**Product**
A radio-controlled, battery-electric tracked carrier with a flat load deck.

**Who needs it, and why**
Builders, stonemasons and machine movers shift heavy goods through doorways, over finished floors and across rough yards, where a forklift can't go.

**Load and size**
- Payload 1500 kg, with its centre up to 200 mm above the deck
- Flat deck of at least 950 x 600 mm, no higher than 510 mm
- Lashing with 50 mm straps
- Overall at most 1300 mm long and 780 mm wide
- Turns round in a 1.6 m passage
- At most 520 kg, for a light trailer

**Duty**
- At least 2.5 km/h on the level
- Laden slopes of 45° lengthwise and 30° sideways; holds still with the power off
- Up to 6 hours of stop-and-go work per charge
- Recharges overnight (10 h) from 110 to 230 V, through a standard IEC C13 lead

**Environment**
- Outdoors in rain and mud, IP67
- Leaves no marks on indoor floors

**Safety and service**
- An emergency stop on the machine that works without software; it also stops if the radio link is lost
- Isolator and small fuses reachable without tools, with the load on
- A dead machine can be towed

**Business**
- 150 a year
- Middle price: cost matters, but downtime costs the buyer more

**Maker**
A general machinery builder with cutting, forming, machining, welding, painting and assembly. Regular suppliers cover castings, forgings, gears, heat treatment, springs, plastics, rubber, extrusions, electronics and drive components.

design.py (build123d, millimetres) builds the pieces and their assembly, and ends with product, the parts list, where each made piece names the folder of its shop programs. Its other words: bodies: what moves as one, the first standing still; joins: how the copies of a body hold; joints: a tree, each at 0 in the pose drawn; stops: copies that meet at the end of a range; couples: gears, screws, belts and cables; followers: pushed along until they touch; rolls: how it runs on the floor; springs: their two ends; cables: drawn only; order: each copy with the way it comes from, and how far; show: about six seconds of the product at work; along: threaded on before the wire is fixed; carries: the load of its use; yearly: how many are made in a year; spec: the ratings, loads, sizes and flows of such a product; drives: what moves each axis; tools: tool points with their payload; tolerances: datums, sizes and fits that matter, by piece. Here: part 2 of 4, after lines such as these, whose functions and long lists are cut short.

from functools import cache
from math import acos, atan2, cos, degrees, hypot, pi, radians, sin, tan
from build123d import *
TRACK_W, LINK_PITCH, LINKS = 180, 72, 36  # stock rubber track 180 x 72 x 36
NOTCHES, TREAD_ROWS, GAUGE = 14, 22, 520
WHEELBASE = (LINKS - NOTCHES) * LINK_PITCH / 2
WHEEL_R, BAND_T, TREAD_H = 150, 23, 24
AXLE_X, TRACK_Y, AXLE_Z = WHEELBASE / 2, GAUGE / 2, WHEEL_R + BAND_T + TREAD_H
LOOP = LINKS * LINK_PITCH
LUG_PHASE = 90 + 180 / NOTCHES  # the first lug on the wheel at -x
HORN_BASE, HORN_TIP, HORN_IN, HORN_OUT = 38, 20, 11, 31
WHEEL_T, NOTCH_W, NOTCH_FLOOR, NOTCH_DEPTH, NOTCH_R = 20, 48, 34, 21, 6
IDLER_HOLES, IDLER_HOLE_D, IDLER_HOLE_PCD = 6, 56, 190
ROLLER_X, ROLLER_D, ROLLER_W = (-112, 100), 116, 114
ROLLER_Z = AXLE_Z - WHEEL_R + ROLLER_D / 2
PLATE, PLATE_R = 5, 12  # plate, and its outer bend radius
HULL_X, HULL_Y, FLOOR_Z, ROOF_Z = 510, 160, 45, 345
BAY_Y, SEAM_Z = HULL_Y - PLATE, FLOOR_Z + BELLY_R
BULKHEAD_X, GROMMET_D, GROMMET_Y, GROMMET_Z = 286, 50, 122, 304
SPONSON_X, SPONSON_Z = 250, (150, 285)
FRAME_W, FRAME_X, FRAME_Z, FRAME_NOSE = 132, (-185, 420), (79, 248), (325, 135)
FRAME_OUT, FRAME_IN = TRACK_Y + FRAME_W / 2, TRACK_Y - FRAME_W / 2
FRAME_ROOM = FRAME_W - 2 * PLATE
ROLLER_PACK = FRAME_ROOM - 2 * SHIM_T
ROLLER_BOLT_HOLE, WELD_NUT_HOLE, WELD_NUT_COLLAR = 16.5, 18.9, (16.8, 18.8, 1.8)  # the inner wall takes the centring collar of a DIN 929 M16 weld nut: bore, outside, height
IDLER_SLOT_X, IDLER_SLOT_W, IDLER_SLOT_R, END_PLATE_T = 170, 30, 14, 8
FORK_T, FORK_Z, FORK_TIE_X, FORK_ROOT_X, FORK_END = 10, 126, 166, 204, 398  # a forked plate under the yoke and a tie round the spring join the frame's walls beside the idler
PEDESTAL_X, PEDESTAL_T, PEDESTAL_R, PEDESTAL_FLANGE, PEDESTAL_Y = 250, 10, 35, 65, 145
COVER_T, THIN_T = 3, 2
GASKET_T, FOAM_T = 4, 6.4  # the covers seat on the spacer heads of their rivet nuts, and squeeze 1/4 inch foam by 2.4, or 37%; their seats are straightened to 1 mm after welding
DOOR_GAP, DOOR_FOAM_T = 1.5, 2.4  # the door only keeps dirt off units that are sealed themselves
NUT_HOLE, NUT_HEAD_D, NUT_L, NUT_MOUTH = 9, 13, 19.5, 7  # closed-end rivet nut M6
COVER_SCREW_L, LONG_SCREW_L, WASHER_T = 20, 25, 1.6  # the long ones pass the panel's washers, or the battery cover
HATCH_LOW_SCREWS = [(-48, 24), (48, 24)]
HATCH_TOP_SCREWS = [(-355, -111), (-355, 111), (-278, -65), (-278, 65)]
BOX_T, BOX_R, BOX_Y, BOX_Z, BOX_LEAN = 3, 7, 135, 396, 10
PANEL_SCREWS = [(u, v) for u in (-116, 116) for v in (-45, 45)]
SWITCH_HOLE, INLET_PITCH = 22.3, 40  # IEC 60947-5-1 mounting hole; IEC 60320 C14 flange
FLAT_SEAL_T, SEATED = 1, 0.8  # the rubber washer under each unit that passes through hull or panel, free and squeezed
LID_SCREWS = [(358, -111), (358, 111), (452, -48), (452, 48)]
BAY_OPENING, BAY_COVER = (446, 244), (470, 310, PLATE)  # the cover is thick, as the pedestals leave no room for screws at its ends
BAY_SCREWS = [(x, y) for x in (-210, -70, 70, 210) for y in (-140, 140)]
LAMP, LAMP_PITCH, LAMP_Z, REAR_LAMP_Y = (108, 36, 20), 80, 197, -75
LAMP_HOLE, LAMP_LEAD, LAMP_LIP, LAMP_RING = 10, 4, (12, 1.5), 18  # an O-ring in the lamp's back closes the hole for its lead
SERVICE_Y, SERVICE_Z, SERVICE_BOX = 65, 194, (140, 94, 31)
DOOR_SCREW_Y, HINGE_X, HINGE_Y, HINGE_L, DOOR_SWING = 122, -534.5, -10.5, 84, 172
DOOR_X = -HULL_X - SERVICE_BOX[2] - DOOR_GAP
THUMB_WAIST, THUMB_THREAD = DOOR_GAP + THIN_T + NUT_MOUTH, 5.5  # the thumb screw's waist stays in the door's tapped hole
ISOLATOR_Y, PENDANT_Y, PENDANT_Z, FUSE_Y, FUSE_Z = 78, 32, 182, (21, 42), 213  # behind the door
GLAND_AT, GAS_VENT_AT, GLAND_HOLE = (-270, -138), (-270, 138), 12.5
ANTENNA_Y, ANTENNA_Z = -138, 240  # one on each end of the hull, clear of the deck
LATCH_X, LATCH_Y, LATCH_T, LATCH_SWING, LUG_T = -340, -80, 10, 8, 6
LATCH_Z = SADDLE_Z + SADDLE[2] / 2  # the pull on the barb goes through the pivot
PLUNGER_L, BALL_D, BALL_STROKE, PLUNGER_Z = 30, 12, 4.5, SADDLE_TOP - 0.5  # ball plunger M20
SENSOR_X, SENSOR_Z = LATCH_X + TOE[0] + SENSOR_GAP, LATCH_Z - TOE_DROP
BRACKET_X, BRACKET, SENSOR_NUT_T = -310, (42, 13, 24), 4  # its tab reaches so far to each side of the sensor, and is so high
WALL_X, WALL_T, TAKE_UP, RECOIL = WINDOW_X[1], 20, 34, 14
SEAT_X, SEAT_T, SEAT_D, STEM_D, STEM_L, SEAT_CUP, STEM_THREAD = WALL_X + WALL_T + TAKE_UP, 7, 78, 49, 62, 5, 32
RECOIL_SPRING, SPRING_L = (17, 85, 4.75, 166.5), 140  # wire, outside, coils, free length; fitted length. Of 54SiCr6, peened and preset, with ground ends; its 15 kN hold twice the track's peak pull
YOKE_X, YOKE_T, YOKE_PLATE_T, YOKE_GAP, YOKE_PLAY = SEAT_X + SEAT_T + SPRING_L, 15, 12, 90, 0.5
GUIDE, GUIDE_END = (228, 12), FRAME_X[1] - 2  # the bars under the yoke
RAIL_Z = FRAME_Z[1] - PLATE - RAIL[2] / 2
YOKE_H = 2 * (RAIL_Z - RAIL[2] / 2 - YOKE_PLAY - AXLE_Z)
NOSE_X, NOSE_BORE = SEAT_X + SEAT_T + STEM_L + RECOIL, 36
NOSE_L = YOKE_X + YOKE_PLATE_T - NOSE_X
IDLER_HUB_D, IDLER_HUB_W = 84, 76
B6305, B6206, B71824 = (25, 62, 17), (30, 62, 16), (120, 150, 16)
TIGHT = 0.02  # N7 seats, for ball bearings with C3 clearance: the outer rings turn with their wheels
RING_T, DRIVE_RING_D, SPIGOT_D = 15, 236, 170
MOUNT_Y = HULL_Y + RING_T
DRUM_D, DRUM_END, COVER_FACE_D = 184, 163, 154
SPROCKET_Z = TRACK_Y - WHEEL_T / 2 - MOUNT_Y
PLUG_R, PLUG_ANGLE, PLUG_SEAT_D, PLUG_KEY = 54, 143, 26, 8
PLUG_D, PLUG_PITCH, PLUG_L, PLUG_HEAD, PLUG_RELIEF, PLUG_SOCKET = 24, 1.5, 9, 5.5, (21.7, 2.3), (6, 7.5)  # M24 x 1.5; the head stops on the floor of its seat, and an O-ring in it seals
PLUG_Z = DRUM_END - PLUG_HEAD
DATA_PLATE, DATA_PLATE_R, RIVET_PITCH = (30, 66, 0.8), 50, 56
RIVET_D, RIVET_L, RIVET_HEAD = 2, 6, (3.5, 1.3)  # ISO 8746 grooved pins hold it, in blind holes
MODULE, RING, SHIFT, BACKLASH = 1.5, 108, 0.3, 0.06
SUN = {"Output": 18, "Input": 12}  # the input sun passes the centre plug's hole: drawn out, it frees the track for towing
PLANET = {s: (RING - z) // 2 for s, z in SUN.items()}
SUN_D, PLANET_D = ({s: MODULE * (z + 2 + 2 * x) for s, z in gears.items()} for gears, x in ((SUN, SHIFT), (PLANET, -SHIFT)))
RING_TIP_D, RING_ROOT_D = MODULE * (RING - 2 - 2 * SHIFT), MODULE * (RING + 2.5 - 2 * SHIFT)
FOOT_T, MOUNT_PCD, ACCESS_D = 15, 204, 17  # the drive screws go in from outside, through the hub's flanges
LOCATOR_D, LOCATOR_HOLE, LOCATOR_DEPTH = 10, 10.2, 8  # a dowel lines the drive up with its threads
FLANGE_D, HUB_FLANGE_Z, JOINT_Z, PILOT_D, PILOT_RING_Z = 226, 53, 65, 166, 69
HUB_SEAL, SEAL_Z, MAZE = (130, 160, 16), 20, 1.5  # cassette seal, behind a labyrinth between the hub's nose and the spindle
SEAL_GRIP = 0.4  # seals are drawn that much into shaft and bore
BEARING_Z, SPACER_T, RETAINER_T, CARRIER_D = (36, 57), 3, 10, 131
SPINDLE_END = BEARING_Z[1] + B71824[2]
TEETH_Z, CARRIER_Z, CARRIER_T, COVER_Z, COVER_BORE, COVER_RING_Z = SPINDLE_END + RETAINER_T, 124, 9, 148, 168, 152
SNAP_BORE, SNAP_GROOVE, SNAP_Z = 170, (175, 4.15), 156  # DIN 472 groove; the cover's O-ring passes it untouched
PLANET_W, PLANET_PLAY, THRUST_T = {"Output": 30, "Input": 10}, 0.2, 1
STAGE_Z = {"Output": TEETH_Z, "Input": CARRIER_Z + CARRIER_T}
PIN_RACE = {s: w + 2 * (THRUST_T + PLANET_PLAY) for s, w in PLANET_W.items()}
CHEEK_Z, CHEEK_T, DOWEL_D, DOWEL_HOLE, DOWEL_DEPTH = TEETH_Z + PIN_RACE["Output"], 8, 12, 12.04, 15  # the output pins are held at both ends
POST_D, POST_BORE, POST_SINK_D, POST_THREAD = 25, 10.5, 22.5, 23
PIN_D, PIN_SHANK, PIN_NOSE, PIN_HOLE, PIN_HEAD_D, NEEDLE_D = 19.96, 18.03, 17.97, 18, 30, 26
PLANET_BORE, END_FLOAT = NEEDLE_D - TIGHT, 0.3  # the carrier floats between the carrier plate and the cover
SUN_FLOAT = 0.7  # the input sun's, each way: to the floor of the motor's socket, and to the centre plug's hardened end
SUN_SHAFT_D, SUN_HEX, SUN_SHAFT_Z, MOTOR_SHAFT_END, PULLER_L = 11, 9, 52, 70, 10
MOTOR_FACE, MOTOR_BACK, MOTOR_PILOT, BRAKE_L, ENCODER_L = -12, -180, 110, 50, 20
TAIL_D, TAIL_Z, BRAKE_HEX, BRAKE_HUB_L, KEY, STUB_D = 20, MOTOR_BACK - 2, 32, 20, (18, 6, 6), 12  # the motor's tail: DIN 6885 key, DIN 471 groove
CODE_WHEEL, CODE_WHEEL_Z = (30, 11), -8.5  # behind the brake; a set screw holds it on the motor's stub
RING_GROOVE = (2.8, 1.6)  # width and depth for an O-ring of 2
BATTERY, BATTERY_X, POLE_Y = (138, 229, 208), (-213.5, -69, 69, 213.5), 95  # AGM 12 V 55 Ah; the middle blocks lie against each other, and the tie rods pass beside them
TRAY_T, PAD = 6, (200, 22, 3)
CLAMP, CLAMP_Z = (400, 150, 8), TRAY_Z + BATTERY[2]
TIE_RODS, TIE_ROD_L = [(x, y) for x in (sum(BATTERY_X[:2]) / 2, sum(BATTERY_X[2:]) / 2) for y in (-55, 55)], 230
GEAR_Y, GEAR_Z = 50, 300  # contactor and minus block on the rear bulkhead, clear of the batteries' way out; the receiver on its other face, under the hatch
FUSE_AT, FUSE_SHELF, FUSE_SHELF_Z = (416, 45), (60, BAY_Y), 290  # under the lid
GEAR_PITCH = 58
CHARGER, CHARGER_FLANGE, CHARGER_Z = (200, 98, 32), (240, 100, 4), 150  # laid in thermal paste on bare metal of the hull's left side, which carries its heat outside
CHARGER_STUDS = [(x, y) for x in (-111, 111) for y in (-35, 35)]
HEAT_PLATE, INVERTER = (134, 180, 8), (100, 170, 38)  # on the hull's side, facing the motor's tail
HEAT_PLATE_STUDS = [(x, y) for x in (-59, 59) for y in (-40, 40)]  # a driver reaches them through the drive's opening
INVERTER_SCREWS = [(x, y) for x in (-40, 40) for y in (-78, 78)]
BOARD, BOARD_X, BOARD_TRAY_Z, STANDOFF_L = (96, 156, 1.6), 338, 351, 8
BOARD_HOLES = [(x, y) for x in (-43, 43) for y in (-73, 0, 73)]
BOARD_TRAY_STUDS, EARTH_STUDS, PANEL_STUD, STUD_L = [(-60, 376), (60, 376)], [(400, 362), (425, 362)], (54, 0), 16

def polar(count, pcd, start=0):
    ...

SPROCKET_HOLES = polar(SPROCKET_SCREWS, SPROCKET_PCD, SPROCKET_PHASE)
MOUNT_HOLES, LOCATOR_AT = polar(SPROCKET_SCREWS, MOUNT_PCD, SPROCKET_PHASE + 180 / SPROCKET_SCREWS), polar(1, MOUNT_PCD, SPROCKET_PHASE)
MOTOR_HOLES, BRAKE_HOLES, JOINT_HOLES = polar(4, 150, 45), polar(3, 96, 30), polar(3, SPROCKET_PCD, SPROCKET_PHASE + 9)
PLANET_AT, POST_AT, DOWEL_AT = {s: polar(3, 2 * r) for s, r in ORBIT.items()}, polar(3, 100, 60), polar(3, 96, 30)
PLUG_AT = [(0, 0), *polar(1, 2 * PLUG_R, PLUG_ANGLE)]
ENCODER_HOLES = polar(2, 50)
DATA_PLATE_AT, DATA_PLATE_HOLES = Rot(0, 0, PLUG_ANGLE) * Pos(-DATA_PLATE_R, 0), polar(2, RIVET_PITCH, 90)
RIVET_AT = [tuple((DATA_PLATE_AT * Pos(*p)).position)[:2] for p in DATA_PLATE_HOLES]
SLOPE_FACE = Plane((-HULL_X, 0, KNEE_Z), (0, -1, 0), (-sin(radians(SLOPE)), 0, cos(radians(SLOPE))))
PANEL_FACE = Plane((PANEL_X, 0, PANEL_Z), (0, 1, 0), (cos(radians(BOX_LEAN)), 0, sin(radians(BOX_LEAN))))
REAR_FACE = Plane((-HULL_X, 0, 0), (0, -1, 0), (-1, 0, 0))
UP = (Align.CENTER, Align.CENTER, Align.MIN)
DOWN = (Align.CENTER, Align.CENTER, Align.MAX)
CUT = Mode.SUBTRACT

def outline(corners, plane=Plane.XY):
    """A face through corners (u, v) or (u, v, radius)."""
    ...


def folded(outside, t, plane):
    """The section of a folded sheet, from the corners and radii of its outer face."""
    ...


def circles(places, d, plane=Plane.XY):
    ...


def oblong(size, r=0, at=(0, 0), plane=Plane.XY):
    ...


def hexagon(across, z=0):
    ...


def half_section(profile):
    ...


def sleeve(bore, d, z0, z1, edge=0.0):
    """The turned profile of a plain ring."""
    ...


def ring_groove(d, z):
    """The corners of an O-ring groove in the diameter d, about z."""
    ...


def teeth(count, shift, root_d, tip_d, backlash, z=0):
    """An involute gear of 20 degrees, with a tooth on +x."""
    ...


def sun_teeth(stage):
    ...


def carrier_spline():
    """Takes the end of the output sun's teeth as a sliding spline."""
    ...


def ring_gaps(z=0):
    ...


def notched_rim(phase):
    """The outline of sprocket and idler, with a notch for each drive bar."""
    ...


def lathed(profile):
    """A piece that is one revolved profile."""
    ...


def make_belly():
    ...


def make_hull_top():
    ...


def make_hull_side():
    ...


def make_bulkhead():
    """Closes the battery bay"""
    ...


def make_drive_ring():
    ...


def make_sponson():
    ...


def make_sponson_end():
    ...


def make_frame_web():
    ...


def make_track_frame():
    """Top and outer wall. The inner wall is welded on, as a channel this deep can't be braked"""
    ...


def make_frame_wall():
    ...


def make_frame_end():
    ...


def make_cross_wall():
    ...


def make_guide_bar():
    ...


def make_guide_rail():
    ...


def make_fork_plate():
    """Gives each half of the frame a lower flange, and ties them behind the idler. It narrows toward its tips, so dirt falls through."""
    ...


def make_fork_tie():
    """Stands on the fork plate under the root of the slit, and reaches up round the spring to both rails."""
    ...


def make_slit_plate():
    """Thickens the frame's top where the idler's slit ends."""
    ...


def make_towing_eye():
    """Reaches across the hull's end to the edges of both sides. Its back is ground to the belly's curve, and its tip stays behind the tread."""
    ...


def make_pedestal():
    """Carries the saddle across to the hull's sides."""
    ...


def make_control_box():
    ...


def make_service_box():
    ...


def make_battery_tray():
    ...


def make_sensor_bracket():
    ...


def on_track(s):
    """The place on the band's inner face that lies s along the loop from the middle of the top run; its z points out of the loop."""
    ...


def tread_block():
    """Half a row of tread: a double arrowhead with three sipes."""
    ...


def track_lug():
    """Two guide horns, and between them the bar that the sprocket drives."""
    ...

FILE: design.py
def make_track():
    block, lug = tread_block(), track_lug()
    row = [Pos(0, 0, BAND_T) * b for b in (block, mirror(block, Plane.XZ))]
    with BuildPart() as part:
        with BuildSketch(Plane.XZ):
            SlotCenterToCenter(WHEELBASE, 2 * (WHEEL_R + BAND_T))
            SlotCenterToCenter(WHEELBASE, 2 * WHEEL_R, mode=CUT)
        extrude(amount=TRACK_W / 2, both=True)
        chamfer([e for e in part.edges() if abs(e.center().Y) > TRACK_W / 2 - 1], 2.5)
        add([on_track(k * LOOP / TREAD_ROWS) * b for k in range(TREAD_ROWS) for b in row] + [on_track(k * LINK_PITCH) * lug for k in range(LINKS)])
    return part.part


def make_sprocket():
    with BuildPart() as part:
        extrude(notched_rim(LUG_PHASE), WHEEL_T)
        Hole(DRUM_D / 2)
        extrude(circles(SPROCKET_HOLES, 11), WHEEL_T, mode=CUT)
    return part.part


def make_idler():
    with BuildPart() as part:
        extrude(notched_rim(180 - LUG_PHASE), WHEEL_T / 2, both=True)
        Hole(IDLER_HUB_D / 2 + 0.2)
        with PolarLocations(IDLER_HOLE_PCD / 2, IDLER_HOLES, 90):
            Hole(IDLER_HOLE_D / 2)
    return part.part


def both_ends(half):
    """A turned profile from its half at +z, which runs from the bore round to the outside."""
    return half + [(p[0], -p[1], *p[2:]) for p in half[::-1]]


IDLER_SEAT, IDLER_BORE = IDLER_HUB_W / 2 - B6206[2], B6206[1] - TIGHT
IDLER_HUB = [(55, IDLER_SEAT), (IDLER_BORE, IDLER_SEAT), (IDLER_BORE, IDLER_HUB_W / 2, 0.5), (IDLER_HUB_D, IDLER_HUB_W / 2, 1), (IDLER_HUB_D, -WHEEL_T / 2), (IDLER_HUB_D + 4, -WHEEL_T / 2),
             (IDLER_HUB_D + 4, -IDLER_HUB_W / 2, 1), (IDLER_BORE, -IDLER_HUB_W / 2, 0.5), (IDLER_BORE, -IDLER_SEAT), (55, -IDLER_SEAT)]
IDLER_AXLE = both_ends([(0, YOKE_GAP / 2 + YOKE_T), (B6206[0], YOKE_GAP / 2 + YOKE_T, 1)])
IDLER_SLEEVE = sleeve(30.3, 37, -IDLER_SEAT, IDLER_SEAT)
IDLER_SPACER = sleeve(30.3, 37, 0, (YOKE_GAP - IDLER_HUB_W) / 2 - 0.2)
ROLLER_SEAT, ROLLER_BORE = ROLLER_W / 2 - 3 - B6305[2], B6305[1] - TIGHT
ROLLER_SHOULDER = ROLLER_SEAT - 0.3  # the axle alone spaces the bearings: the second is pressed in by both its rings until it meets the axle, and stands clear of its shoulder
WAIST_D, WAIST_Z, WAIST_R = 41, HORN_OUT + 1, 11  # the fillets carry the horns' side load from the flanges into the waist
ROLLER = both_ends([(33, ROLLER_SEAT - 1), (45, ROLLER_SEAT - 1), (45, ROLLER_SHOULDER), (ROLLER_BORE, ROLLER_SHOULDER), (ROLLER_BORE, ROLLER_W / 2 - 3, 0.5), (ROLLER_D - 18, ROLLER_W / 2 - 3), (ROLLER_D - 18, ROLLER_W / 2, 1),
                    (ROLLER_D, ROLLER_W / 2, 2), (ROLLER_D, WAIST_Z), (WAIST_D, WAIST_Z)])
ROLLER_AXLE = both_ends([(16.5, ROLLER_PACK / 2 - 0.5), (B6305[0], ROLLER_PACK / 2 - 0.5, 1), (B6305[0], ROLLER_SEAT), (30, ROLLER_SEAT)])
SPACER_L = ROLLER_PACK / 2 - ROLLER_SEAT - B6305[2]
ROLLER_SPACER = [(25.2, 0), (32, 0), (32, 1), (56, 1), (56, SPACER_L, 0.5), (25.2, SPACER_L)]  # its collar shields the bearing's seal
SPRING_GUIDE = [(0, SEAT_CUP), (21, SEAT_CUP), (21, 0), (SEAT_D, 0, 1), (SEAT_D, SEAT_T, 1), (STEM_D, SEAT_T), (STEM_D, SEAT_T + STEM_L, 2), (16, SEAT_T + STEM_L), (16, SEAT_T + STEM_L - STEM_THREAD),
                (14, SEAT_T + STEM_L - STEM_THREAD), (14, SEAT_T + STEM_L - STEM_THREAD - 8), (0, SEAT_T + STEM_L - STEM_THREAD - 11)]
YOKE_NOSE = [(16.3, 0), (STEM_D, 0, 2), (STEM_D, NOSE_L, 1), (26, NOSE_L), (26, NOSE_L - NOSE_BORE), (16.3, NOSE_L - NOSE_BORE)]


def make_idler_hub():
    return lathed(IDLER_HUB)


def make_idler_axle():
    return lathed(IDLER_AXLE)


def make_idler_sleeve():
    return lathed(IDLER_SLEEVE)


def make_idler_spacer():
    return lathed(IDLER_SPACER)


def make_roller():
    with BuildPart() as part:
        revolve(half_section(ROLLER), Axis.Z)
        fillet(part.edges().filter_by(GeomType.CIRCLE).filter_by(lambda e: abs(2 * e.radius - WAIST_D) < 0.01), WAIST_R)
    return part.part


def make_roller_axle():
    return lathed(ROLLER_AXLE)


def make_roller_spacer():
    return lathed(ROLLER_SPACER)


def make_spring_guide():
    return lathed(SPRING_GUIDE)


def make_yoke_nose():
    return lathed(YOKE_NOSE)


def make_recoil_spring():
    wire, d = RECOIL_SPRING[:2]
    return lathed(sleeve(d - 2 * wire, d, 0, SPRING_L))


ARM_END, ARM_BORE = 26, 30.05


def make_yoke_arm():
    with BuildPart() as part:
        extrude(outline([(YOKE_X - AXLE_X, -YOKE_H / 2), (ARM_END, -YOKE_H / 2, 8), (ARM_END, YOKE_H / 2, 8), (YOKE_X - AXLE_X, YOKE_H / 2)]), YOKE_T / 2, both=True)
        Hole(ARM_BORE / 2)
        extrude(circles([(0, 0)], 8, Plane.YZ), ARM_END, mode=CUT)  # M8 set screw
    return part.part


def make_yoke_plate():
    with BuildPart() as part:
        with BuildSketch():
            RectangleRounded(YOKE_GAP, YOKE_H, 3)
            Circle(SEAT_D / 2)
        extrude(amount=YOKE_PLATE_T)
        Hole(STEM_D / 2 + 0.2)
    return part.part


# ================================================================ hub drive
SPINDLE = [(40, MOTOR_FACE + 5, 0.5), (MOTOR_PILOT, MOTOR_FACE + 5), (MOTOR_PILOT, MOTOR_FACE, 0.5), (SPIGOT_D - 0.1, MOTOR_FACE, 1), *ring_groove(SPIGOT_D - 0.1, -6), (SPIGOT_D - 0.1, 0), (232, 0, 1), (232, FOOT_T, 1),
           (HUB_SEAL[1] - MAZE, FOOT_T), (HUB_SEAL[1] - MAZE, SEAL_Z, 0.5), (HUB_SEAL[0], SEAL_Z), (HUB_SEAL[0], BEARING_Z[0], 1), (B71824[0], BEARING_Z[0]), (B71824[0], SPINDLE_END, 1), (30, SPINDLE_END, 0.5), (30, 1), (40, 1)]
HUB_BORE, HUB_PILOT, HUB_NOSE = B71824[1] - 2 * TIGHT, PILOT_D - 0.15, FOOT_T + MAZE
HUB = [(HUB_SEAL[1], HUB_NOSE, 1), (172, HUB_NOSE, 1), (172, HUB_FLANGE_Z), (FLANGE_D, HUB_FLANGE_Z, 0.5), (FLANGE_D, JOINT_Z, 0.5), (HUB_PILOT, JOINT_Z), *ring_groove(HUB_PILOT, PILOT_RING_Z), (HUB_PILOT, SPINDLE_END, 1),
       (HUB_BORE, SPINDLE_END, 0.5), (HUB_BORE, BEARING_Z[1]), (142, BEARING_Z[1]), (142, BEARING_Z[0] + B71824[2]), (HUB_BORE, BEARING_Z[0] + B71824[2]), (HUB_BORE, BEARING_Z[0] - 0.5, 0.5), (HUB_SEAL[1], BEARING_Z[0] - 0.5)]
RING_BLANK = [(PILOT_D, JOINT_Z, 1), (FLANGE_D, JOINT_Z, 0.5), (FLANGE_D, SPROCKET_Z, 0.5), (DRUM_D - 0.15, SPROCKET_Z), (DRUM_D - 0.15, DRUM_END, 1.5), (SNAP_BORE, DRUM_END, 1), (SNAP_BORE, SNAP_Z + SNAP_GROOVE[1]),
              (SNAP_GROOVE[0], SNAP_Z + SNAP_GROOVE[1]), (SNAP_GROOVE[0], SNAP_Z), (SNAP_BORE, SNAP_Z), (COVER_BORE, SNAP_Z - 1.7), (COVER_BORE, COVER_Z), (RING_TIP_D - 0.4, COVER_Z),
              (RING_TIP_D - 0.4, TEETH_Z + 1), (RING_ROOT_D, TEETH_Z - 2), (PILOT_D, TEETH_Z - 2)]  # the teeth begin with a lead-in
HUB_COVER = [(0, COVER_Z), (COVER_BORE - 0.1, COVER_Z, 1), *ring_groove(COVER_BORE - 0.1, COVER_RING_Z), (COVER_BORE - 0.1, SNAP_Z - 0.1, 0.5), (COVER_FACE_D, SNAP_Z - 0.1), (COVER_FACE_D, DRUM_END, 1), (0, DRUM_END)]
HUB_SPACER = sleeve(B71824[0] + 0.2, 129, 0, SPACER_T)
RETAINER = [(13, 0), (B71824[0], 0, 0.5), (B71824[0], SPACER_T), (CARRIER_D, SPACER_T), (CARRIER_D, RETAINER_T, 0.5), (13, RETAINER_T)]
CARRIER_POST = sleeve(POST_BORE, POST_D, 0, PIN_RACE["Output"], 0.5)
CARRIER_PLATE = sleeve(32, CARRIER_D, 0, CHEEK_T, 0.5)
CARRIER = sleeve(25, 120, 0, CARRIER_T, 0.5)
OUTPUT_SUN = sleeve(SUN_SHAFT_D + 0.2, SUN_D["Output"], TEETH_Z + END_FLOAT, STAGE_Z["Input"], 0.8)
SUN_TEETH_Z, SUN_NOSE_Z = (STAGE_Z["Input"] + END_FLOAT + SUN_FLOAT, COVER_Z - 1.5), PLUG_Z - PLUG_L - SUN_FLOAT
OIL_PLUG = [(0, -PLUG_L), (PLUG_D, -PLUG_L, 1), (PLUG_D, -PLUG_RELIEF[1]), (PLUG_RELIEF[0], -PLUG_RELIEF[1]), (PLUG_RELIEF[0], 0), (PLUG_SEAT_D - 0.1, 0), *ring_groove(PLUG_SEAT_D - 0.1, PLUG_HEAD / 2),
            (PLUG_SEAT_D - 0.1, PLUG_HEAD, 0.4), (0, PLUG_HEAD)]
PLUG_SEAT = [(PLUG_SEAT_D, DRUM_END, 0.6), (PLUG_SEAT_D, PLUG_Z)]
INPUT_SUN = [(0, SUN_SHAFT_Z), (SUN_SHAFT_D, SUN_SHAFT_Z, 1), (SUN_SHAFT_D, SUN_TEETH_Z[0]), (SUN_D["Input"], SUN_TEETH_Z[0], 0.8), (SUN_D["Input"], SUN_TEETH_Z[1], 0.5), (14, SUN_TEETH_Z[1]), (14, SUN_NOSE_Z, 0.5),
             (6, SUN_NOSE_Z), (6, SUN_NOSE_Z - PULLER_L), (5, SUN_NOSE_Z - PULLER_L), (5, SUN_NOSE_Z - PULLER_L - 2), (0, SUN_NOSE_Z - PULLER_L - 3)]  # M6 to draw it out by
PIN_DEPTH = {"Output": RETAINER_T - 0.5, "Input": CARRIER_T - 0.5}
PIN_SHOULDER, PIN_END, PIN_HEAD_Z = PIN_RACE["Output"] - 0.1, PIN_RACE["Output"] + CHEEK_T - 0.5, COVER_Z - END_FLOAT - STAGE_Z["Input"]
PIN_TOP = {"Output": [(PIN_D, PIN_SHOULDER), (PIN_NOSE, PIN_SHOULDER), (PIN_NOSE, PIN_END, 1), (0, PIN_END)],
           "Input": [(PIN_D, PIN_RACE["Input"]), (PIN_HEAD_D, PIN_RACE["Input"]), (PIN_HEAD_D, PIN_HEAD_Z, 0.5), (0, PIN_HEAD_Z)]}


def pin_profile(stage):
    return [(0, -PIN_DEPTH[stage]), (PIN_SHANK, -PIN_DEPTH[stage], 1), (PIN_SHANK, 0), (PIN_D, 0), *PIN_TOP[stage]]


def planet_profile(stage):
    return [(PLANET_BORE, 0, 0.5), (PLANET_D[stage], 0, 0.8), (PLANET_D[stage], PLANET_W[stage], 0.8), (PLANET_BORE, PLANET_W[stage], 0.5)]

def make_spindle():
    back, end = Plane.XY.offset(MOTOR_FACE), Plane.XY.offset(SPINDLE_END)
    with BuildPart() as part:
        revolve(half_section(SPINDLE), Axis.Z)
        extrude(circles(MOUNT_HOLES, 11), FOOT_T, mode=CUT)
        extrude(circles(LOCATOR_AT, LOCATOR_D), FOOT_T, mode=CUT)
        extrude(circles(MOTOR_HOLES, 8, back), 16, mode=CUT)
        extrude(circles(MOTOR_HOLES, 6.8, back), 20, mode=CUT)
        extrude(circles(POST_AT, 10, end), -POST_THREAD, mode=CUT)
        extrude(circles(POST_AT, 8.5, end), -POST_THREAD - 4, mode=CUT)
        extrude(circles(DOWEL_AT, DOWEL_D, end), -DOWEL_DEPTH - 2, mode=CUT)
    return part.part


def make_hub():
    face = Plane.XY.offset(JOINT_Z)
    with BuildPart() as part:
        revolve(half_section(HUB), Axis.Z)
        for places, d in ((SPROCKET_HOLES, 10), (JOINT_HOLES, 6), (MOUNT_HOLES, ACCESS_D)):
            extrude(circles(places, d, face), HUB_FLANGE_Z - JOINT_Z, mode=CUT)
    return part.part


def make_hub_spacer():
    """Lies between the retainer and the inner ring. It is ground to suit its pair of bearings, which it preloads by 0.02; drawn at size"""
    return lathed(HUB_SPACER)


def make_ring_gear():
    with BuildPart() as part:
        revolve(half_section(RING_BLANK), Axis.Z)
        extrude(ring_gaps(SPROCKET_Z), COVER_Z - SPROCKET_Z, mode=CUT)
        for places, d in ((SPROCKET_HOLES, 11), (MOUNT_HOLES, ACCESS_D)):
            extrude(circles(places, d, Plane.XY.offset(JOINT_Z)), SPROCKET_Z - JOINT_Z, mode=CUT)
        with Locations(*[(*p, SPROCKET_Z) for p in JOINT_HOLES]):
            CounterSinkHole(6.6 / 2, 14 / 2, SPROCKET_Z - JOINT_Z, 90)
    return part.part


def make_hub_cover():
    with BuildPart() as part:
        revolve(half_section(HUB_COVER), Axis.Z)
        with Locations(*[(*p, DRUM_END) for p in PLUG_AT]):
            CounterBoreHole(PLUG_D / 2, PLUG_SEAT_D / 2, PLUG_HEAD, DRUM_END - COVER_Z)  # M24 x 1.5
            CounterSinkHole(PLUG_SEAT_D / 2, PLUG_SEAT_D / 2 + PLUG_SEAT[0][2], PLUG_HEAD, 90)
        with Locations(*[(*p, DRUM_END) for p in RIVET_AT]):
            Hole(RIVET_D / 2, RIVET_L)
    return part.part


def make_oil_plug():
    """Its end is hardened: in the centre it is the input sun's thrust button."""
    with BuildPart() as part:
        revolve(half_section(OIL_PLUG), Axis.Z)
        extrude(hexagon(PLUG_KEY, PLUG_HEAD), -PLUG_SOCKET[0], mode=CUT)
        with Locations((0, 0, PLUG_HEAD)):
            Hole(PLUG_KEY / 2, PLUG_SOCKET[1])  # room for the broach's chips
    return part.part


def make_data_plate():
    with BuildPart() as part:
        extrude(oblong(DATA_PLATE, 1), DATA_PLATE[2])
        extrude(circles(DATA_PLATE_HOLES, RIVET_D + 0.5), DATA_PLATE[2], mode=CUT)
    return part.part


def make_retainer():
    """Holds the hub's bearings, and is the output stage's inner cheek. It lifts off its dowels with the pins in it."""
    with BuildPart() as part:
        revolve(half_section(RETAINER), Axis.Z)
        for places, d in ((PLANET_AT["Output"], PIN_HOLE), (POST_AT, POST_BORE), (DOWEL_AT, DOWEL_HOLE)):
            extrude(circles(places, d), RETAINER_T, mode=CUT)
    return part.part


def make_carrier_post():
    return lathed(CARRIER_POST)


def make_carrier_plate():
    with BuildPart() as part:
        revolve(half_section(CARRIER_PLATE), Axis.Z)
        extrude(circles(PLANET_AT["Output"], PIN_HOLE), CHEEK_T, mode=CUT)
        with Locations(*[(*p, CHEEK_T) for p in POST_AT]):
            CounterSinkHole(POST_BORE / 2, POST_SINK_D / 2, CHEEK_T, 90)
    return part.part


def make_carrier():
    with BuildPart() as part:
        revolve(half_section(CARRIER), Axis.Z)
        extrude(carrier_spline(), CARRIER_T, mode=CUT)
        extrude(circles(PLANET_AT["Input"], PIN_HOLE), CARRIER_T, mode=CUT)
    return part.part


def make_output_sun():
    with BuildPart() as part:
        revolve(half_section(OUTPUT_SUN), Axis.Z)
        extrude(sun_teeth("Output"), DRUM_END, mode=Mode.INTERSECT)
    return part.part


def make_input_sun():
    with BuildPart() as part:
        revolve(half_section(INPUT_SUN), Axis.Z)
        extrude(sun_teeth("Input"), DRUM_END, mode=Mode.INTERSECT)
        with BuildSketch(Plane.XY.offset(SUN_SHAFT_Z)):
            Circle(SUN_SHAFT_D)
            RegularPolygon(SUN_HEX / 2, 6, major_radius=False, mode=CUT)
        extrude(amount=MOTOR_SHAFT_END + 1 - SUN_SHAFT_Z, mode=CUT)
    return part.part


def planet(stage):
    with BuildPart() as part:
        revolve(half_section(planet_profile(stage)), Axis.Z)
        extrude(teeth(PLANET[stage], -SHIFT, PLANET_D[stage] - 4.5 * MODULE, PLANET_D[stage] + 0.1, BACKLASH), PLANET_W[stage], mode=Mode.INTERSECT)
    return part.part


def make_output_planet():
    return planet("Output")


def make_input_planet():
    return planet("Input")


def make_output_pin():
    return lathed(pin_profile("Output"))


def make_input_pin():
    return lathed(pin_profile("Input"))


# ================================================================ electrics: made pieces
def make_battery_clamp():
    """An insulator, as it lies between the posts."""
    with BuildPart() as part:
        extrude(oblong(CLAMP), CLAMP[2])
        extrude(circles(TIE_RODS, 6), CLAMP[2], mode=CUT)
    return part.part


def make_battery_pad():
    with BuildPart() as part:
        extrude(oblong(PAD), PAD[2])
    return part.part


GEAR_HOLES = [(0, s * GEAR_PITCH / 2) for s in (-1, 1)]
FUSE_SCREWS = [(FUSE_AT[0] + u, FUSE_AT[1] + v) for u, v in GEAR_HOLES]


def make_fuse_shelf():
    x0, x1 = (FUSE_AT[0] + s * FUSE_SHELF[0] / 2 for s in (-1, 1))
    with BuildPart() as part:
        extrude(outline([(x0, BAY_Y), (x0, BAY_Y - FUSE_SHELF[1], 8), (x1, BAY_Y - FUSE_SHELF[1], 8), (x1, BAY_Y)]), PLATE)
        extrude(circles(FUSE_SCREWS, 5), PLATE, mode=CUT)
    return part.part


def make_heat_plate():
    """Spreads the inverter's heat into the hull's outer skin; both faces are laid in thermal paste."""
    with BuildPart() as part:
        extrude(oblong(HEAT_PLATE, 6), HEAT_PLATE[2])
        extrude(circles(HEAT_PLATE_STUDS, 6.5), HEAT_PLATE[2], mode=CUT)
        extrude(circles(INVERTER_SCREWS, 4), HEAT_PLATE[2], mode=CUT)
    return part.part


def make_board_tray():
    z = BOARD_TRAY_Z - THIN_T
    with BuildPart() as part:
        extrude(folded([(PEDESTAL_X, z + 38), (PEDESTAL_X, z, 2 * THIN_T), (BOARD_X + BOARD[0] / 2 + 4, z)], THIN_T, Plane.XZ), BOARD[1] / 2 + 4, both=True)
        extrude(circles(BOARD_TRAY_STUDS, 6, Plane.YZ.offset(PEDESTAL_X)), THIN_T, mode=CUT)
        extrude(circles([(BOARD_X + u, v) for u, v in BOARD_HOLES], 4.2, Plane.XY.offset(z)), THIN_T, mode=CUT)
    return part.part


def make_control_board():
    with BuildPart() as part:
        extrude(oblong(BOARD), BOARD[2])
        extrude(circles(BOARD_HOLES, 3.2), BOARD[2], mode=CUT)
    return part.part


# ================================================================ bought units
MOTOR_STUDS = [polar(1, 138, a)[0] for a in (68, 90, 112)]
INVERTER_STUDS, INVERTER_SOCKET, STUD_H = [(x, 63) for x in (40, 20, 0, -20, -40)], (0, 41), 11  # plus, minus, U, V, W
SWITCH_STUDS, FUSE_H, MINUS_H, CONTACTOR_H, RECEIVER_H, ISOLATOR_STUDS = [(-12, 8), (12, 8)], 30, 26, 42, 44, [(0, 12), (0, -12)]
CONTACTOR_FACE, MINUS_FACE = (Plane((-BULKHEAD_X, y, GEAR_Z), (0, 0, 1), (1, 0, 0)) for y in (GEAR_Y, -GEAR_Y))
RECEIVER_FACE = Plane((-BULKHEAD_X - PLATE, -GEAR_Y, GEAR_Z), (0, 0, 1), (-1, 0, 0))


def make_motor_stator():
    f, b = MOTOR_FACE, MOTOR_BACK
    with BuildPart() as part:
        revolve(half_section([(25.2, f + 4), (MOTOR_PILOT - 0.05, f + 4, 0.5), (MOTOR_PILOT - 0.05, f), (168, f, 1), (168, f - 12), (130, f - 12), (130, b + 12), (160, b + 12), (160, b, 1),
                              (25.2, b), (25.2, b + 14), (112, b + 14), (112, b + 28), (77, b + 28), (77, f - 25), (112, f - 25), (112, f - 12), (25.2, f - 12)]), Axis.Z)
        with Locations((0, 0, b + 12)):
            for quarter in range(4):
                with PolarLocations(71.5, 5, 90 * quarter - 28, 70):
                    Box(15, 4, f - b - 40, align=UP)
        extrude(circles(MOTOR_HOLES, 9, Plane.XY.offset(f)), -12, mode=CUT)
        extrude(circles(MOTOR_HOLES, 19, Plane.XY.offset(b)), 12, mode=CUT)
        extrude(circles(BRAKE_HOLES, 6, Plane.XY.offset(b)), 12.5, mode=CUT)
        extrude(circles(MOTOR_STUDS, 12, Plane.XY.offset(b)), -12)
    return part.part


KEY_AT_Z, CLIP_Z = TAIL_Z - BRAKE_HUB_L / 2, TAIL_Z - BRAKE_HUB_L - 1.3


def key_outline():
    with BuildSketch(Plane((TAIL_D / 2 - 3.5, 0, KEY_AT_Z), (0, 0, 1), (1, 0, 0))) as sketch:
        SlotOverall(*KEY[:2])
    return sketch.sketch


def make_motor_rotor():
    f, b, stub = MOTOR_FACE, MOTOR_BACK, STUB_D - TIGHT
    tail = [(0, b - BRAKE_L - 15), (stub, b - BRAKE_L - 15, 0.5), (stub, CLIP_Z - 5), (TAIL_D, CLIP_Z - 5, 1), (TAIL_D, CLIP_Z), (TAIL_D - 1, CLIP_Z), (TAIL_D - 1, CLIP_Z + 1.3), (TAIL_D, CLIP_Z + 1.3), (TAIL_D, TAIL_Z)]
    with BuildPart() as part:
        revolve(half_section([*tail, (25, TAIL_Z), (25, b + 14.2), (32, b + 14.2), (32, b + 28), (76, b + 28), (76, f - 25), (32, f - 25), (32, f - 12.2), (25, f - 12.2), (25, MOTOR_SHAFT_END, 1), (0, MOTOR_SHAFT_END)]), Axis.Z)
        extrude(hexagon(SUN_HEX + 0.05, SUN_SHAFT_Z - SUN_FLOAT), 20, mode=CUT)
        extrude(key_outline(), KEY[2], mode=CUT)
    return part.part


def make_brake_key():
    with BuildPart() as part:
        extrude(key_outline(), KEY[2])
    return part.part


def make_brake_hub():
    with BuildPart() as part:
        extrude(hexagon(BRAKE_HEX), -BRAKE_HUB_L)
        Hole(TAIL_D / 2)
        Box(TAIL_D / 2 + 2.8, KEY[1], BRAKE_HUB_L, align=(Align.MIN, Align.CENTER, Align.MAX), mode=CUT)
    return part.part


def make_brake_body():
    with BuildPart() as part:
        revolve(half_section([(40, 0), (110, 0), (110, -BRAKE_L, 2), (24, -BRAKE_L), (24, -26), (40, -26), (40, -15.3), (86, -15.3), (86, -4.7), (40, -4.7)]), Axis.Z)
        extrude(circles(BRAKE_HOLES, 6.6), -BRAKE_L, mode=CUT)
        extrude(circles(ENCODER_HOLES, 4, Plane.XY.offset(-BRAKE_L)), 10, mode=CUT)
    return part.part


def make_brake_disc():
    """Floats on the hub's hexagon."""
    with BuildPart() as part:
        extrude(circles([(0, 0)], 84, Plane.XY.offset(-5)), -10)
        extrude(hexagon(BRAKE_HEX + 0.1, -5), -10, mode=CUT)
    return part.part


def make_encoder():
    with BuildPart() as part:
        revolve(half_section([(STUB_D + 2, 0), (60, 0), (60, -4), (38, -4), (38, -ENCODER_L, 2), (0, -ENCODER_L), (0, 3 - ENCODER_L), (32, 3 - ENCODER_L), (32, -2), (STUB_D + 2, -2)]), Axis.Z)
        extrude(circles(ENCODER_HOLES, 4.5), -4, mode=CUT)
        extrude(circles([(0, CODE_WHEEL_Z)], 4, Plane.XZ), 20, mode=CUT)  # lets the set screw through
    return part.part


def make_encoder_wheel():
    d, wide = CODE_WHEEL
    with BuildPart() as part:
        revolve(half_section(sleeve(STUB_D, d, -wide / 2, wide / 2)), Axis.Z)
        extrude(circles([(0, 0)], 3, Plane.XZ), d / 2, mode=CUT)
    return part.part


def split_ring(bore, d, high, gap):
    with BuildPart() as part:
        revolve(half_section(sleeve(bore, d, 0, high)), Axis.Z)
        Box(gap, d, high, align=(Align.CENTER, Align.MAX, Align.MIN), mode=CUT)
    return part.part


def make_hub_seal():
    """The cassette's outer half, whose lips run on the sleeve."""
    (bore, d, wide), t = HUB_SEAL, 3
    return lathed([(bore + 2 * t + 0.2, t + 0.1), (d - 2 * t, t + 0.1), (d - 2 * t, 1), (d + SEAL_GRIP, 1), (d + SEAL_GRIP, wide - 0.5), (bore + 2 * t + 0.2, wide - 0.5)])


def make_hub_seal_sleeve():
    (bore, d, wide), t = HUB_SEAL, 3
    return lathed([(bore - SEAL_GRIP, 0), (d - 2 * t - 1, 0), (d - 2 * t - 1, t), (bore + 2 * t, t), (bore + 2 * t, wide - 1), (bore - SEAL_GRIP, wide - 1)])


def make_terminal_boot():
    """Grips a battery's post and covers its lug; the cable leaves along +x."""
    with BuildPart() as part:
        revolve(half_section([(17.6, 0), (26, 0), (26, 19, 2), (0, 19), (0, 16), (17.6, 16)]), Axis.Z)
        with Locations((0, 0, 2)):
            Box(13, 12, 14, align=(Align.MIN, Align.CENTER, Align.MIN), mode=CUT)
    return part.part


def make_plunger_ball():
    with BuildPart() as part:
        Sphere(BALL_D / 2)
    return part.part


def make_battery():
    with BuildPart() as part:
        extrude(oblong(BATTERY, 4), BATTERY[2])
        chamfer(part.edges().group_by(Axis.Z)[0], 2)
        extrude(circles([(0, -POLE_Y), (0, POLE_Y)], 18, Plane.XY.offset(BATTERY[2])), 8)
    return part.part


def flanged_unit(base, t, body, screws, hole, studs=()):
    """A boxed unit on a screwed flange, with its terminals on top."""
    with BuildPart() as part:
        extrude(oblong(base, 4), t)
        extrude(oblong(body, 5), body[2])
        chamfer(part.edges().group_by(Axis.Z)[-1], 2)
        extrude(circles(screws, hole), t, mode=CUT)
        if studs:
            extrude(circles(studs, 12, Plane.XY.offset(body[2])), STUD_H)
    return part.part


def make_inverter():
    with BuildPart() as part:
        add(flanged_unit(INVERTER, 6, (INVERTER[0] - 4, INVERTER[1] - 28, INVERTER[2]), INVERTER_SCREWS, 4.5, INVERTER_STUDS))
        extrude(oblong((50, 18), 3, INVERTER_SOCKET, Plane.XY.offset(INVERTER[2])), 37)  # keyed 23-way socket with its plug
    return part.part


def switchgear(height, studs=()):
    return flanged_unit((46, GEAR_PITCH + 12), 3, (44, GEAR_PITCH - 14, height), GEAR_HOLES, 5.5, studs)


def make_lamp():
    with BuildPart() as part:
        extrude(oblong(LAMP, 12), LAMP[2])
        fillet(part.edges().group_by(Axis.Z)[-1], 4)
        with Locations((0, 0, LAMP[2])), GridLocations(LAMP_PITCH, 0, 2, 1):
            CounterBoreHole(4.5 / 2, 8.5 / 2, 5, LAMP[2])
        wide, deep = RING_GROOVE
        Cylinder(LAMP_LIP[0] / 2 + 0.5, deep, align=UP, mode=CUT)
        revolve(half_section(sleeve(LAMP_RING + 2 - wide, LAMP_RING + 2 + wide, 0, deep)), Axis.Z, mode=CUT)
    return part.part


def make_key_switch():
    with BuildPart() as part:
        revolve(half_section([(0, -36), (22, -36), (22, 0), (30, 0), (30, 12, 1.5), (26, 12), (26, 18, 1), (16, 18), (16, 26, 1), (0, 26)]), Axis.Z)
        extrude(outline([(-5, 25), (5, 25), (5, 30), (10, 32, 3), (10, 47, 6), (-10, 47, 6), (-10, 32, 3), (-5, 30)], Plane.YZ), 2, both=True)
        extrude(circles([(0, 41)], 4, Plane.YZ), 2, both=True, mode=CUT)
    return part.part


def make_stop_button():
    with BuildPart() as part:
        revolve(outline([(0, -36), (11, -36), (11, 0), (15, 0), (15, 10), (11, 14), (11, 24), (20, 26, 1.5), (20, 34, 4), (8, 37, 30), (0, 37)], Plane.XZ), Axis.Z)
    return part.part


def make_gauge_case():
    return lathed([(0, -30), (52, -30), (52, 0), (59, 0), (59, 5, 1.5), (50, 5), (50, 2), (0, 2)])


def make_socket():
    """Shut by its cap, which has a tab to lift it by."""
    with BuildPart() as part:
        revolve(half_section([(0, -24), (22, -24), (22, 0), (26, 0), (26, 2), (24, 2), (24, 2.5), (26, 2.5), (26, 5, 1), (0, 5)]), Axis.Z)
        extrude(oblong((10, 6), 2, (0, -12), Plane.XY.offset(3)), 2)
    return part.part


INLET_FLANGE, INLET_BODY = [(-16, -11.5), (16, -11.5), (27.5, 0, 4), (16, 11.5), (-16, 11.5), (-27.5, 0, 4)], (27, 19.5)


def make_inlet_seal():
    with BuildPart() as part:
        extrude(outline(INLET_FLANGE), FLAT_SEAL_T)
        for sketch in (oblong(INLET_BODY, 2), circles(polar(2, INLET_PITCH), 3)):
            extrude(sketch, FLAT_SEAL_T, mode=CUT)
    return part.part


def make_mains_inlet():
    with BuildPart() as part:
        extrude(outline(INLET_FLANGE), 3)
        extrude(oblong(INLET_BODY, 2), -18)
        extrude(outline([(-12, -8), (12, -8), (12, 3), (7, 8), (-7, 8), (-12, 3)], Plane.XY.offset(3)), -17, mode=CUT)
        with Locations((-7, -2, -14), (7, -2, -14), (0, 2, -14)):
            Box(2, 4, 12, align=UP)
        extrude(circles(polar(2, INLET_PITCH), 3.4), 3, mode=CUT)
    return part.part


def make_isolator():
    with BuildPart() as part:
        revolve(half_section([(0, -28), (48, -28, 3), (48, 0), (22, 0), (22, 16, 1), (0, 16)]), Axis.Z)
        extrude(oblong((20, 7), 3, plane=Plane.XY.offset(16)), 14)
        extrude(circles(ISOLATOR_STUDS, 12, Plane.XY.offset(-28)), -10)
    return part.part


def hinge_half(pin):
    """Half of a weld-on hinge: a knuckle, with a rib along +x that is welded to its leaf."""
    rib = HINGE_X - DOOR_X if not pin else SERVICE_Y - SERVICE_BOX[0] / 2 - HINGE_Y
    with BuildPart() as part:
        Cylinder(4, HINGE_L / 2, align=DOWN if pin else UP)
        Box(rib, 4, HINGE_L / 2, align=(Align.MIN, Align.CENTER, Align.MAX if pin else Align.MIN))
        Cylinder(2.5 if pin else 2.55, 20 if pin else 21, align=UP, mode=Mode.ADD if pin else CUT)
    return part.part


# ================================================================ standard parts
CAP = {3: (5.5, 2.5), 4: (7, 3), 5: (8.5, 4), 6: (10, 5), 8: (13, 6), 10: (16, 8), 12: (18, 10), 16: (24, 14), 20: (30, 17)}  # head, key


def socket_screw(profile, key, top, depth):
    with BuildPart() as part:
        revolve(half_section(profile), Axis.Z)
        extrude(hexagon(key, top), -depth, mode=CUT)
    return part.part


@cache
def cap_screw(d, length):
    head, key = CAP[d]
    return socket_screw([(0, -length), (d, -length, min(0.6, 0.12 * d)), (d, 0), (head, 0), (head, d, 0.08 * d), (0, d)], key, d, 0.55 * d)


def set_screw(d, length):
    return socket_screw([(0, -length), (d, -length, 0.1 * d), (d, 0), (0, 0)], d / 2, 0, d / 2)


@cache
def sunk_screw(d, length):
    return socket_screw([(0, -length), (d, -length, 0.1 * d), (d, -0.62 * d), (2.24 * d, 0), (0, 0)], CAP[d][1] - 1, 0, 0.44 * d)


@cache
def round_screw(d, length, head, high, key):
    return socket_screw([(0, -length), (d, -length, 0.1 * d), (d, 0), (head, 0), (head, 0.25 * high), (0.85 * head, 0.6 * high), (0.5 * head, high), (0, high)], key, high, 0.6 * high)


def hex_body(across, high):
    corner, c = across / cos(pi / 6), 0.06 * across
    with BuildPart() as part:
        revolve(half_section([(0, 0), (across, 0), (corner + 0.1, c), (corner + 0.1, high - c), (across, high), (0, high)]), Axis.Z)
        extrude(hexagon(across), high, mode=Mode.INTERSECT)
    return part.part


@cache
def hex_bolt(d, length, across, high):
    with BuildPart() as part:
        add(hex_body(across, high))
        revolve(half_section([(0, 0), (d, 0), (d, -length, 0.6), (0, -length)]), Axis.Z)
    return part.part


@cache
def nut(d, across, high):
    with BuildPart() as part:
        add(hex_body(across, high))
        Hole(d / 2)
    return part.part


def make_weld_nut():
    bore, d, high = WELD_NUT_COLLAR
    with BuildPart() as part:
        add(nut(16, 24, 13))
        revolve(half_section([(bore, -high), (d, -high, 0.4), (d, 0), (bore, 0)]), Axis.Z)
    return part.part


@cache
def ring(bore, d, high):
    return lathed(sleeve(bore, d, 0, high))


def dowel(d, length):
    return lathed([(0, 0), (d, 0, 0.8), (d, length, 0.8), (0, length)])


def bearing_ring(size, outer):
    bore, d, wide = size
    split = bore + 0.32 * (d - bore)
    return ring(split + 0.1, d, wide) if outer else ring(bore, split, wide)


@cache
def o_ring(bore):
    with BuildPart() as part:
        Torus(bore / 2 + 1, 1)
    return part.part


def make_plate_rivet():
    (head, high), d = RIVET_HEAD, RIVET_D + TIGHT
    with BuildPart() as part:
        revolve(outline([(0, -RIVET_L), (d / 2 - 0.3, -RIVET_L), (d / 2, 0.6 - RIVET_L), (d / 2, 0), (head / 2, 0), (head / 2, high, high - 0.1), (0, high)], Plane.XZ), Axis.Z)
    return part.part


def rivet_nut(head):
    return lathed([(0, -NUT_L), (NUT_HOLE, -NUT_L, 0.5), (NUT_HOLE, 0), (NUT_HEAD_D, 0), (NUT_HEAD_D, head), (7.6, head), (7.6, -NUT_MOUTH), (6, -NUT_MOUTH), (6, 2 - NUT_L), (0, 2 - NUT_L)])


def grommet(bore, hole, lip_d, lip_t):
    return lathed([(bore, -lip_t), (lip_d, -lip_t), (lip_d, 0), (hole, 0), (hole, PLATE), (lip_d, PLATE), (lip_d, PLATE + lip_t), (bore, PLATE + lip_t)])


def make_e_clip():
    with BuildPart() as part:
        add(ring(8, 16, 1))
        Box(8, 5.2, 1, align=(Align.MIN, Align.CENTER, Align.MIN), mode=CUT)
    return part.part


# ================================================================ assembly
if __name__ == "__main__":
    def both(*places):
        """Places on the right side, then the same turned half round for the left."""
        return [Rot(0, 0, turn) * p for turn in (0, 180) for p in places]

    def on(place, points, z=0):
        return [place * Pos(u, v, z) for u, v in points]

    def copies(part, places):
        return [p * part for p in places]

    HERE, FLIP, OUTWARD, ALONG = Location(), Rot(180, 0, 0), Rot(90, 0, 0), Plane.YZ.location
    SLOPE_AT, REAR_AT, FRONT_AT = SLOPE_FACE.location, REAR_FACE.location, Plane.YZ.offset(HULL_X).location
    PANEL_BACK = PANEL_FACE.location * Pos(0, 0, GASKET_T)
    PANEL_AT, PANEL_SEALS = (PANEL_BACK * Pos(0, 0, COVER_T + z) for z in (SEATED, (SEATED - FLAT_SEAL_T) / 2))
    SERVICE = REAR_AT * Pos(-SERVICE_Y, SERVICE_Z)
    DOOR_SCREW = SERVICE * Pos(SERVICE_Y - DOOR_SCREW_Y, 0, SERVICE_BOX[2])
    DRIVE = Pos(-AXLE_X, -MOUNT_Y, AXLE_Z) * OUTWARD
    IDLER = Pos(AXLE_X, -TRACK_Y, AXLE_Z) * OUTWARD
    ROLLERS = [Pos(x, -TRACK_Y, ROLLER_Z) * OUTWARD for x in ROLLER_X]
    LATCH = Pos(LATCH_X, LATCH_Y, LATCH_Z) * OUTWARD
    HEAT_PLATE_AT = Pos(-AXLE_X, BAY_Y, AXLE_Z) * OUTWARD
    INVERTER_AT, HEAT_STUDS = HEAT_PLATE_AT * Pos(0, 0, HEAT_PLATE[2]), both(*on(HEAT_PLATE_AT, HEAT_PLATE_STUDS))
    MESHED = Rot(0, 0, 180 / SUN["Input"])
    LAMPS = [REAR_AT * Pos(-REAR_LAMP_Y, LAMP_Z) * Rot(0, 0, 90), FRONT_AT * Pos(0, LAMP_Z)]
    COVER_TOP, BAY_TOP = GASKET_T + COVER_T, GASKET_T + BAY_COVER[2]

    CHARGER_AT, GEAR = Pos(0, BAY_Y, CHARGER_Z) * OUTWARD, [face.location for face in (CONTACTOR_FACE, MINUS_FACE, RECEIVER_FACE)]
    CHARGER_FEET, GEAR_FEET = on(CHARGER_AT, CHARGER_STUDS), [p for face in GEAR for p in on(face, GEAR_HOLES)]
    BRACKET_AT = Pos(BRACKET_X, LATCH_Y, SENSOR_Z)
    GLAND, GAS_VENT, BREATHER = Pos(*GLAND_AT, ROOF_Z + SEATED), Pos(*GAS_VENT_AT, ROOF_Z + SEATED), Pos(0, 0, ROOF_Z + BAY_TOP + SEATED)
    FUSE_HOLDERS, PENDANT = on(REAR_AT, [(-y, FUSE_Z) for y in FUSE_Y], SEATED), REAR_AT * Pos(-PENDANT_Y, PENDANT_Z, SEATED)
    ANTENNAS = [REAR_AT * Pos(-ANTENNA_Y, ANTENNA_Z, SEATED), FRONT_AT * Pos(ANTENNA_Y, ANTENNA_Z, SEATED)]
    ISOLATOR, UNDER_UNIT = REAR_AT * Pos(-ISOLATOR_Y, SERVICE_Z, -PLATE - SEATED), -(SEATED + FLAT_SEAL_T) / 2
    BOOTS = [Pos(x, side * POLE_Y, CLAMP_Z) * Rot(0, 0, turn) for side, turns in ((-1, (0, 180, 0, 180)), (1, (180, 0, 180, 0))) for x, turn in zip(BATTERY_X, turns)]
    LID_NUTS, PANEL_NUTS, BAY_NUTS = on(HERE, LID_SCREWS, BOX_Z), on(PANEL_FACE.location, PANEL_SCREWS), on(HERE, BAY_SCREWS, ROOF_Z)
    HATCH_NUTS = on(SLOPE_AT, HATCH_LOW_SCREWS) + on(HERE, HATCH_TOP_SCREWS, ROOF_Z)
    TRAY_STUDS, EARTHS = on(ALONG, BOARD_TRAY_STUDS, PEDESTAL_X), [*on(OUTWARD, EARTH_STUDS, BOX_T - BOX_Y), PANEL_BACK * Pos(*PANEL_STUD) * FLIP]

    drive = lambda z=0, points=((0, 0),), turn=HERE: both(*[p * turn for p in on(DRIVE, points, z)])
    tensioner = lambda x: both(Pos(x, -TRACK_Y, AXLE_Z) * ALONG)
    pairs = lambda axles, z: both(*[a * f * Pos(0, 0, z) for a in axles for f in (HERE, FLIP)])
    rollers = lambda z=0, turn=HERE: both(*[r * Pos(0, 0, z) * turn for r in ROLLERS])
    planets = lambda stage, z: drive(STAGE_Z[stage] + z, PLANET_AT[stage])
    above = lambda places, z: [p * Pos(0, 0, z) for p in places]
    cover_screw, long_screw, thumb_l = hex_bolt(6, COVER_SCREW_L, 10, 4), hex_bolt(6, LONG_SCREW_L, 10, 4), THUMB_WAIST + THUMB_THREAD

    assembly = Compound(children=[
        HERE * make_belly(),  # Belly-1
        HERE * make_hull_top(),  # Hull top-1
        *copies(make_hull_side(), both(Pos(0, -BAY_Y, 0) * OUTWARD)),  # Hull side
        *copies(make_bulkhead(), both(Pos(-BULKHEAD_X - PLATE, 0, 0) * ALONG)),  # Bulkhead
        HERE * make_battery_tray(),  # Battery tray-1
        *copies(make_drive_ring(), drive()),  # Drive ring
        *copies(make_sponson(), both(HERE)),  # Sponson
        *copies(make_sponson_end(), both(Pos(-SPONSON_X - PLATE, 0, 0) * ALONG, Pos(SPONSON_X, 0, 0) * ALONG)),  # Sponson end
        *copies(make_frame_web(), both(Pos(BULKHEAD_X + PLATE / 2, 0, 0) * ALONG)),  # Frame web
        *copies(make_track_frame(), both(HERE)),  # Track frame
        *copies(make_frame_wall(), both(Pos(0, -FRAME_IN, 0) * OUTWARD)),  # Frame wall
        *copies(make_frame_end(), both(Pos(FRAME_X[0] - END_PLATE_T, -TRACK_Y, 0) * ALONG)),  # Frame end
        *copies(make_cross_wall(), tensioner(WALL_X)),  # Cross wall
        *copies(make_guide_bar(), both(*[Pos(GUIDE_END - GUIDE[0] / 2, -TRACK_Y + a * (FRAME_ROOM - GUIDE[1]) / 2, AXLE_Z - YOKE_PLAY - (YOKE_H + GUIDE[1]) / 2) for a in (-1, 1)])),  # Guide bar
        *copies(make_guide_rail(), both(*[Pos(GUIDE_END, -TRACK_Y, RAIL_Z) * f * Pos(0, PLATE_R - FRAME_W / 2) for f in (HERE, FLIP)])),  # Guide rail
        *copies(make_fork_plate(), both(Pos(0, -TRACK_Y, FORK_Z))),  # Fork plate
        *copies(make_fork_tie(), tensioner(FORK_TIE_X)),  # Fork tie
        *copies(make_slit_plate(), both(Pos(IDLER_SLOT_X, -TRACK_Y, FRAME_Z[1]))),  # Slit plate
        Pos(0, 0, FUSE_SHELF_Z - PLATE) * make_fuse_shelf(),  # Fuse shelf-1
        *copies(make_weld_nut(), rollers(-FRAME_W / 2, FLIP)),  # Weld nut
        *copies(make_pedestal(), both(HERE)),  # Pedestal
        *copies(make_towing_eye(), both(HERE)),  # Towing eye
        BRACKET_AT * make_sensor_bracket(),  # Sensor bracket-1
        HERE * make_control_box(),  # Control box-1
        SERVICE * make_service_box(),  # Service box-1
        *copies(rivet_nut(GASKET_T), [*BAY_NUTS, *HATCH_NUTS, *LID_NUTS, *PANEL_NUTS]),  # Rivet nut
        DOOR_SCREW * rivet_nut(DOOR_GAP),  # Door nut-1
        *copies(lathed([(0, 0), (5, 0), (5, STUD_L, 0.5), (0, STUD_L)]), TRAY_STUDS + EARTHS + HEAT_STUDS + CHARGER_FEET + GEAR_FEET),  # Weld stud

        *copies(make_spindle(), drive()),  # Spindle
        *copies(o_ring(166), drive(-6)),  # Spigot O-ring
        *copies(dowel(LOCATOR_D, 20), drive(-LOCATOR_DEPTH, LOCATOR_AT)),  # Drive dowel
        *copies(cap_screw(10, 30), drive(FOOT_T, MOUNT_HOLES)),  # Drive screw
        *copies(make_hub(), drive()),  # Hub
        *copies(make_hub_seal(), drive(SEAL_Z)),  # Hub seal
        *copies(make_hub_seal_sleeve(), drive(SEAL_Z)),  # Hub seal sleeve
        *copies(ring(25 - SEAL_GRIP, 40 + SEAL_GRIP, 7), drive(-6)),  # Shaft seal
        *copies(bearing_ring(B71824, False), both(*[DRIVE * Pos(0, 0, z) for z in BEARING_Z])),  # Hub bearing inner ring
        *copies(bearing_ring(B71824, True), both(*[DRIVE * Pos(0, 0, z) for z in BEARING_Z])),  # Hub bearing outer ring
        *copies(make_hub_spacer(), drive(SPINDLE_END)),  # Hub spacer
        *copies(dowel(DOWEL_D, 24), drive(SPINDLE_END - DOWEL_DEPTH, DOWEL_AT)),  # Retainer dowel
        *copies(make_retainer(), drive(SPINDLE_END)),  # Retainer
        *copies(make_carrier_post(), drive(TEETH_Z, POST_AT)),  # Carrier post
        *copies(make_carrier_plate(), drive(CHEEK_Z)),  # Carrier plate
        *copies(sunk_screw(10, 70), drive(CHEEK_Z + CHEEK_T - 0.05, POST_AT)),  # Retainer screw
        *copies(o_ring(PILOT_D - 4), drive(PILOT_RING_Z)),  # Hub O-ring
        *copies(make_ring_gear(), drive()),  # Ring gear
        *copies(sunk_screw(6, 20), drive(SPROCKET_Z - 0.25, JOINT_HOLES)),  # Ring gear screw
        *copies(make_output_pin(), planets("Output", 0)),  # Output pin
        *copies(make_output_planet(), planets("Output", THRUST_T + PLANET_PLAY)),  # Output planet
        *copies(ring(20, NEEDLE_D, PLANET_W["Output"]), planets("Output", THRUST_T + PLANET_PLAY)),  # Output needle bearing
        *copies(make_output_sun(), drive()),  # Output sun
        *copies(make_carrier(), drive(CARRIER_Z)),  # Carrier
        *copies(make_input_pin(), planets("Input", 0)),  # Input pin
        *copies(make_input_planet(), planets("Input", THRUST_T + PLANET_PLAY)),  # Input planet
        *copies(ring(20, NEEDLE_D, PLANET_W["Input"]), planets("Input", THRUST_T + PLANET_PLAY)),  # Input needle bearing
        *copies(ring(20.1, 35, THRUST_T), [p for s, w in PLANET_W.items() for z in (0, THRUST_T + w + 2 * PLANET_PLAY) for p in planets(s, z)]),  # Thrust washer
        *copies(make_input_sun(), drive(turn=MESHED)),  # Input sun
        *copies(make_hub_cover(), drive()),  # Hub cover
        *copies(o_ring(COVER_BORE - 4), drive(COVER_RING_Z)),  # Cover O-ring
        *copies(split_ring(SNAP_GROOVE[0] - 15, SNAP_GROOVE[0], 4, 16), drive(SNAP_Z)),  # Snap ring
        *copies(make_oil_plug(), drive(PLUG_Z, PLUG_AT)),  # Oil plug
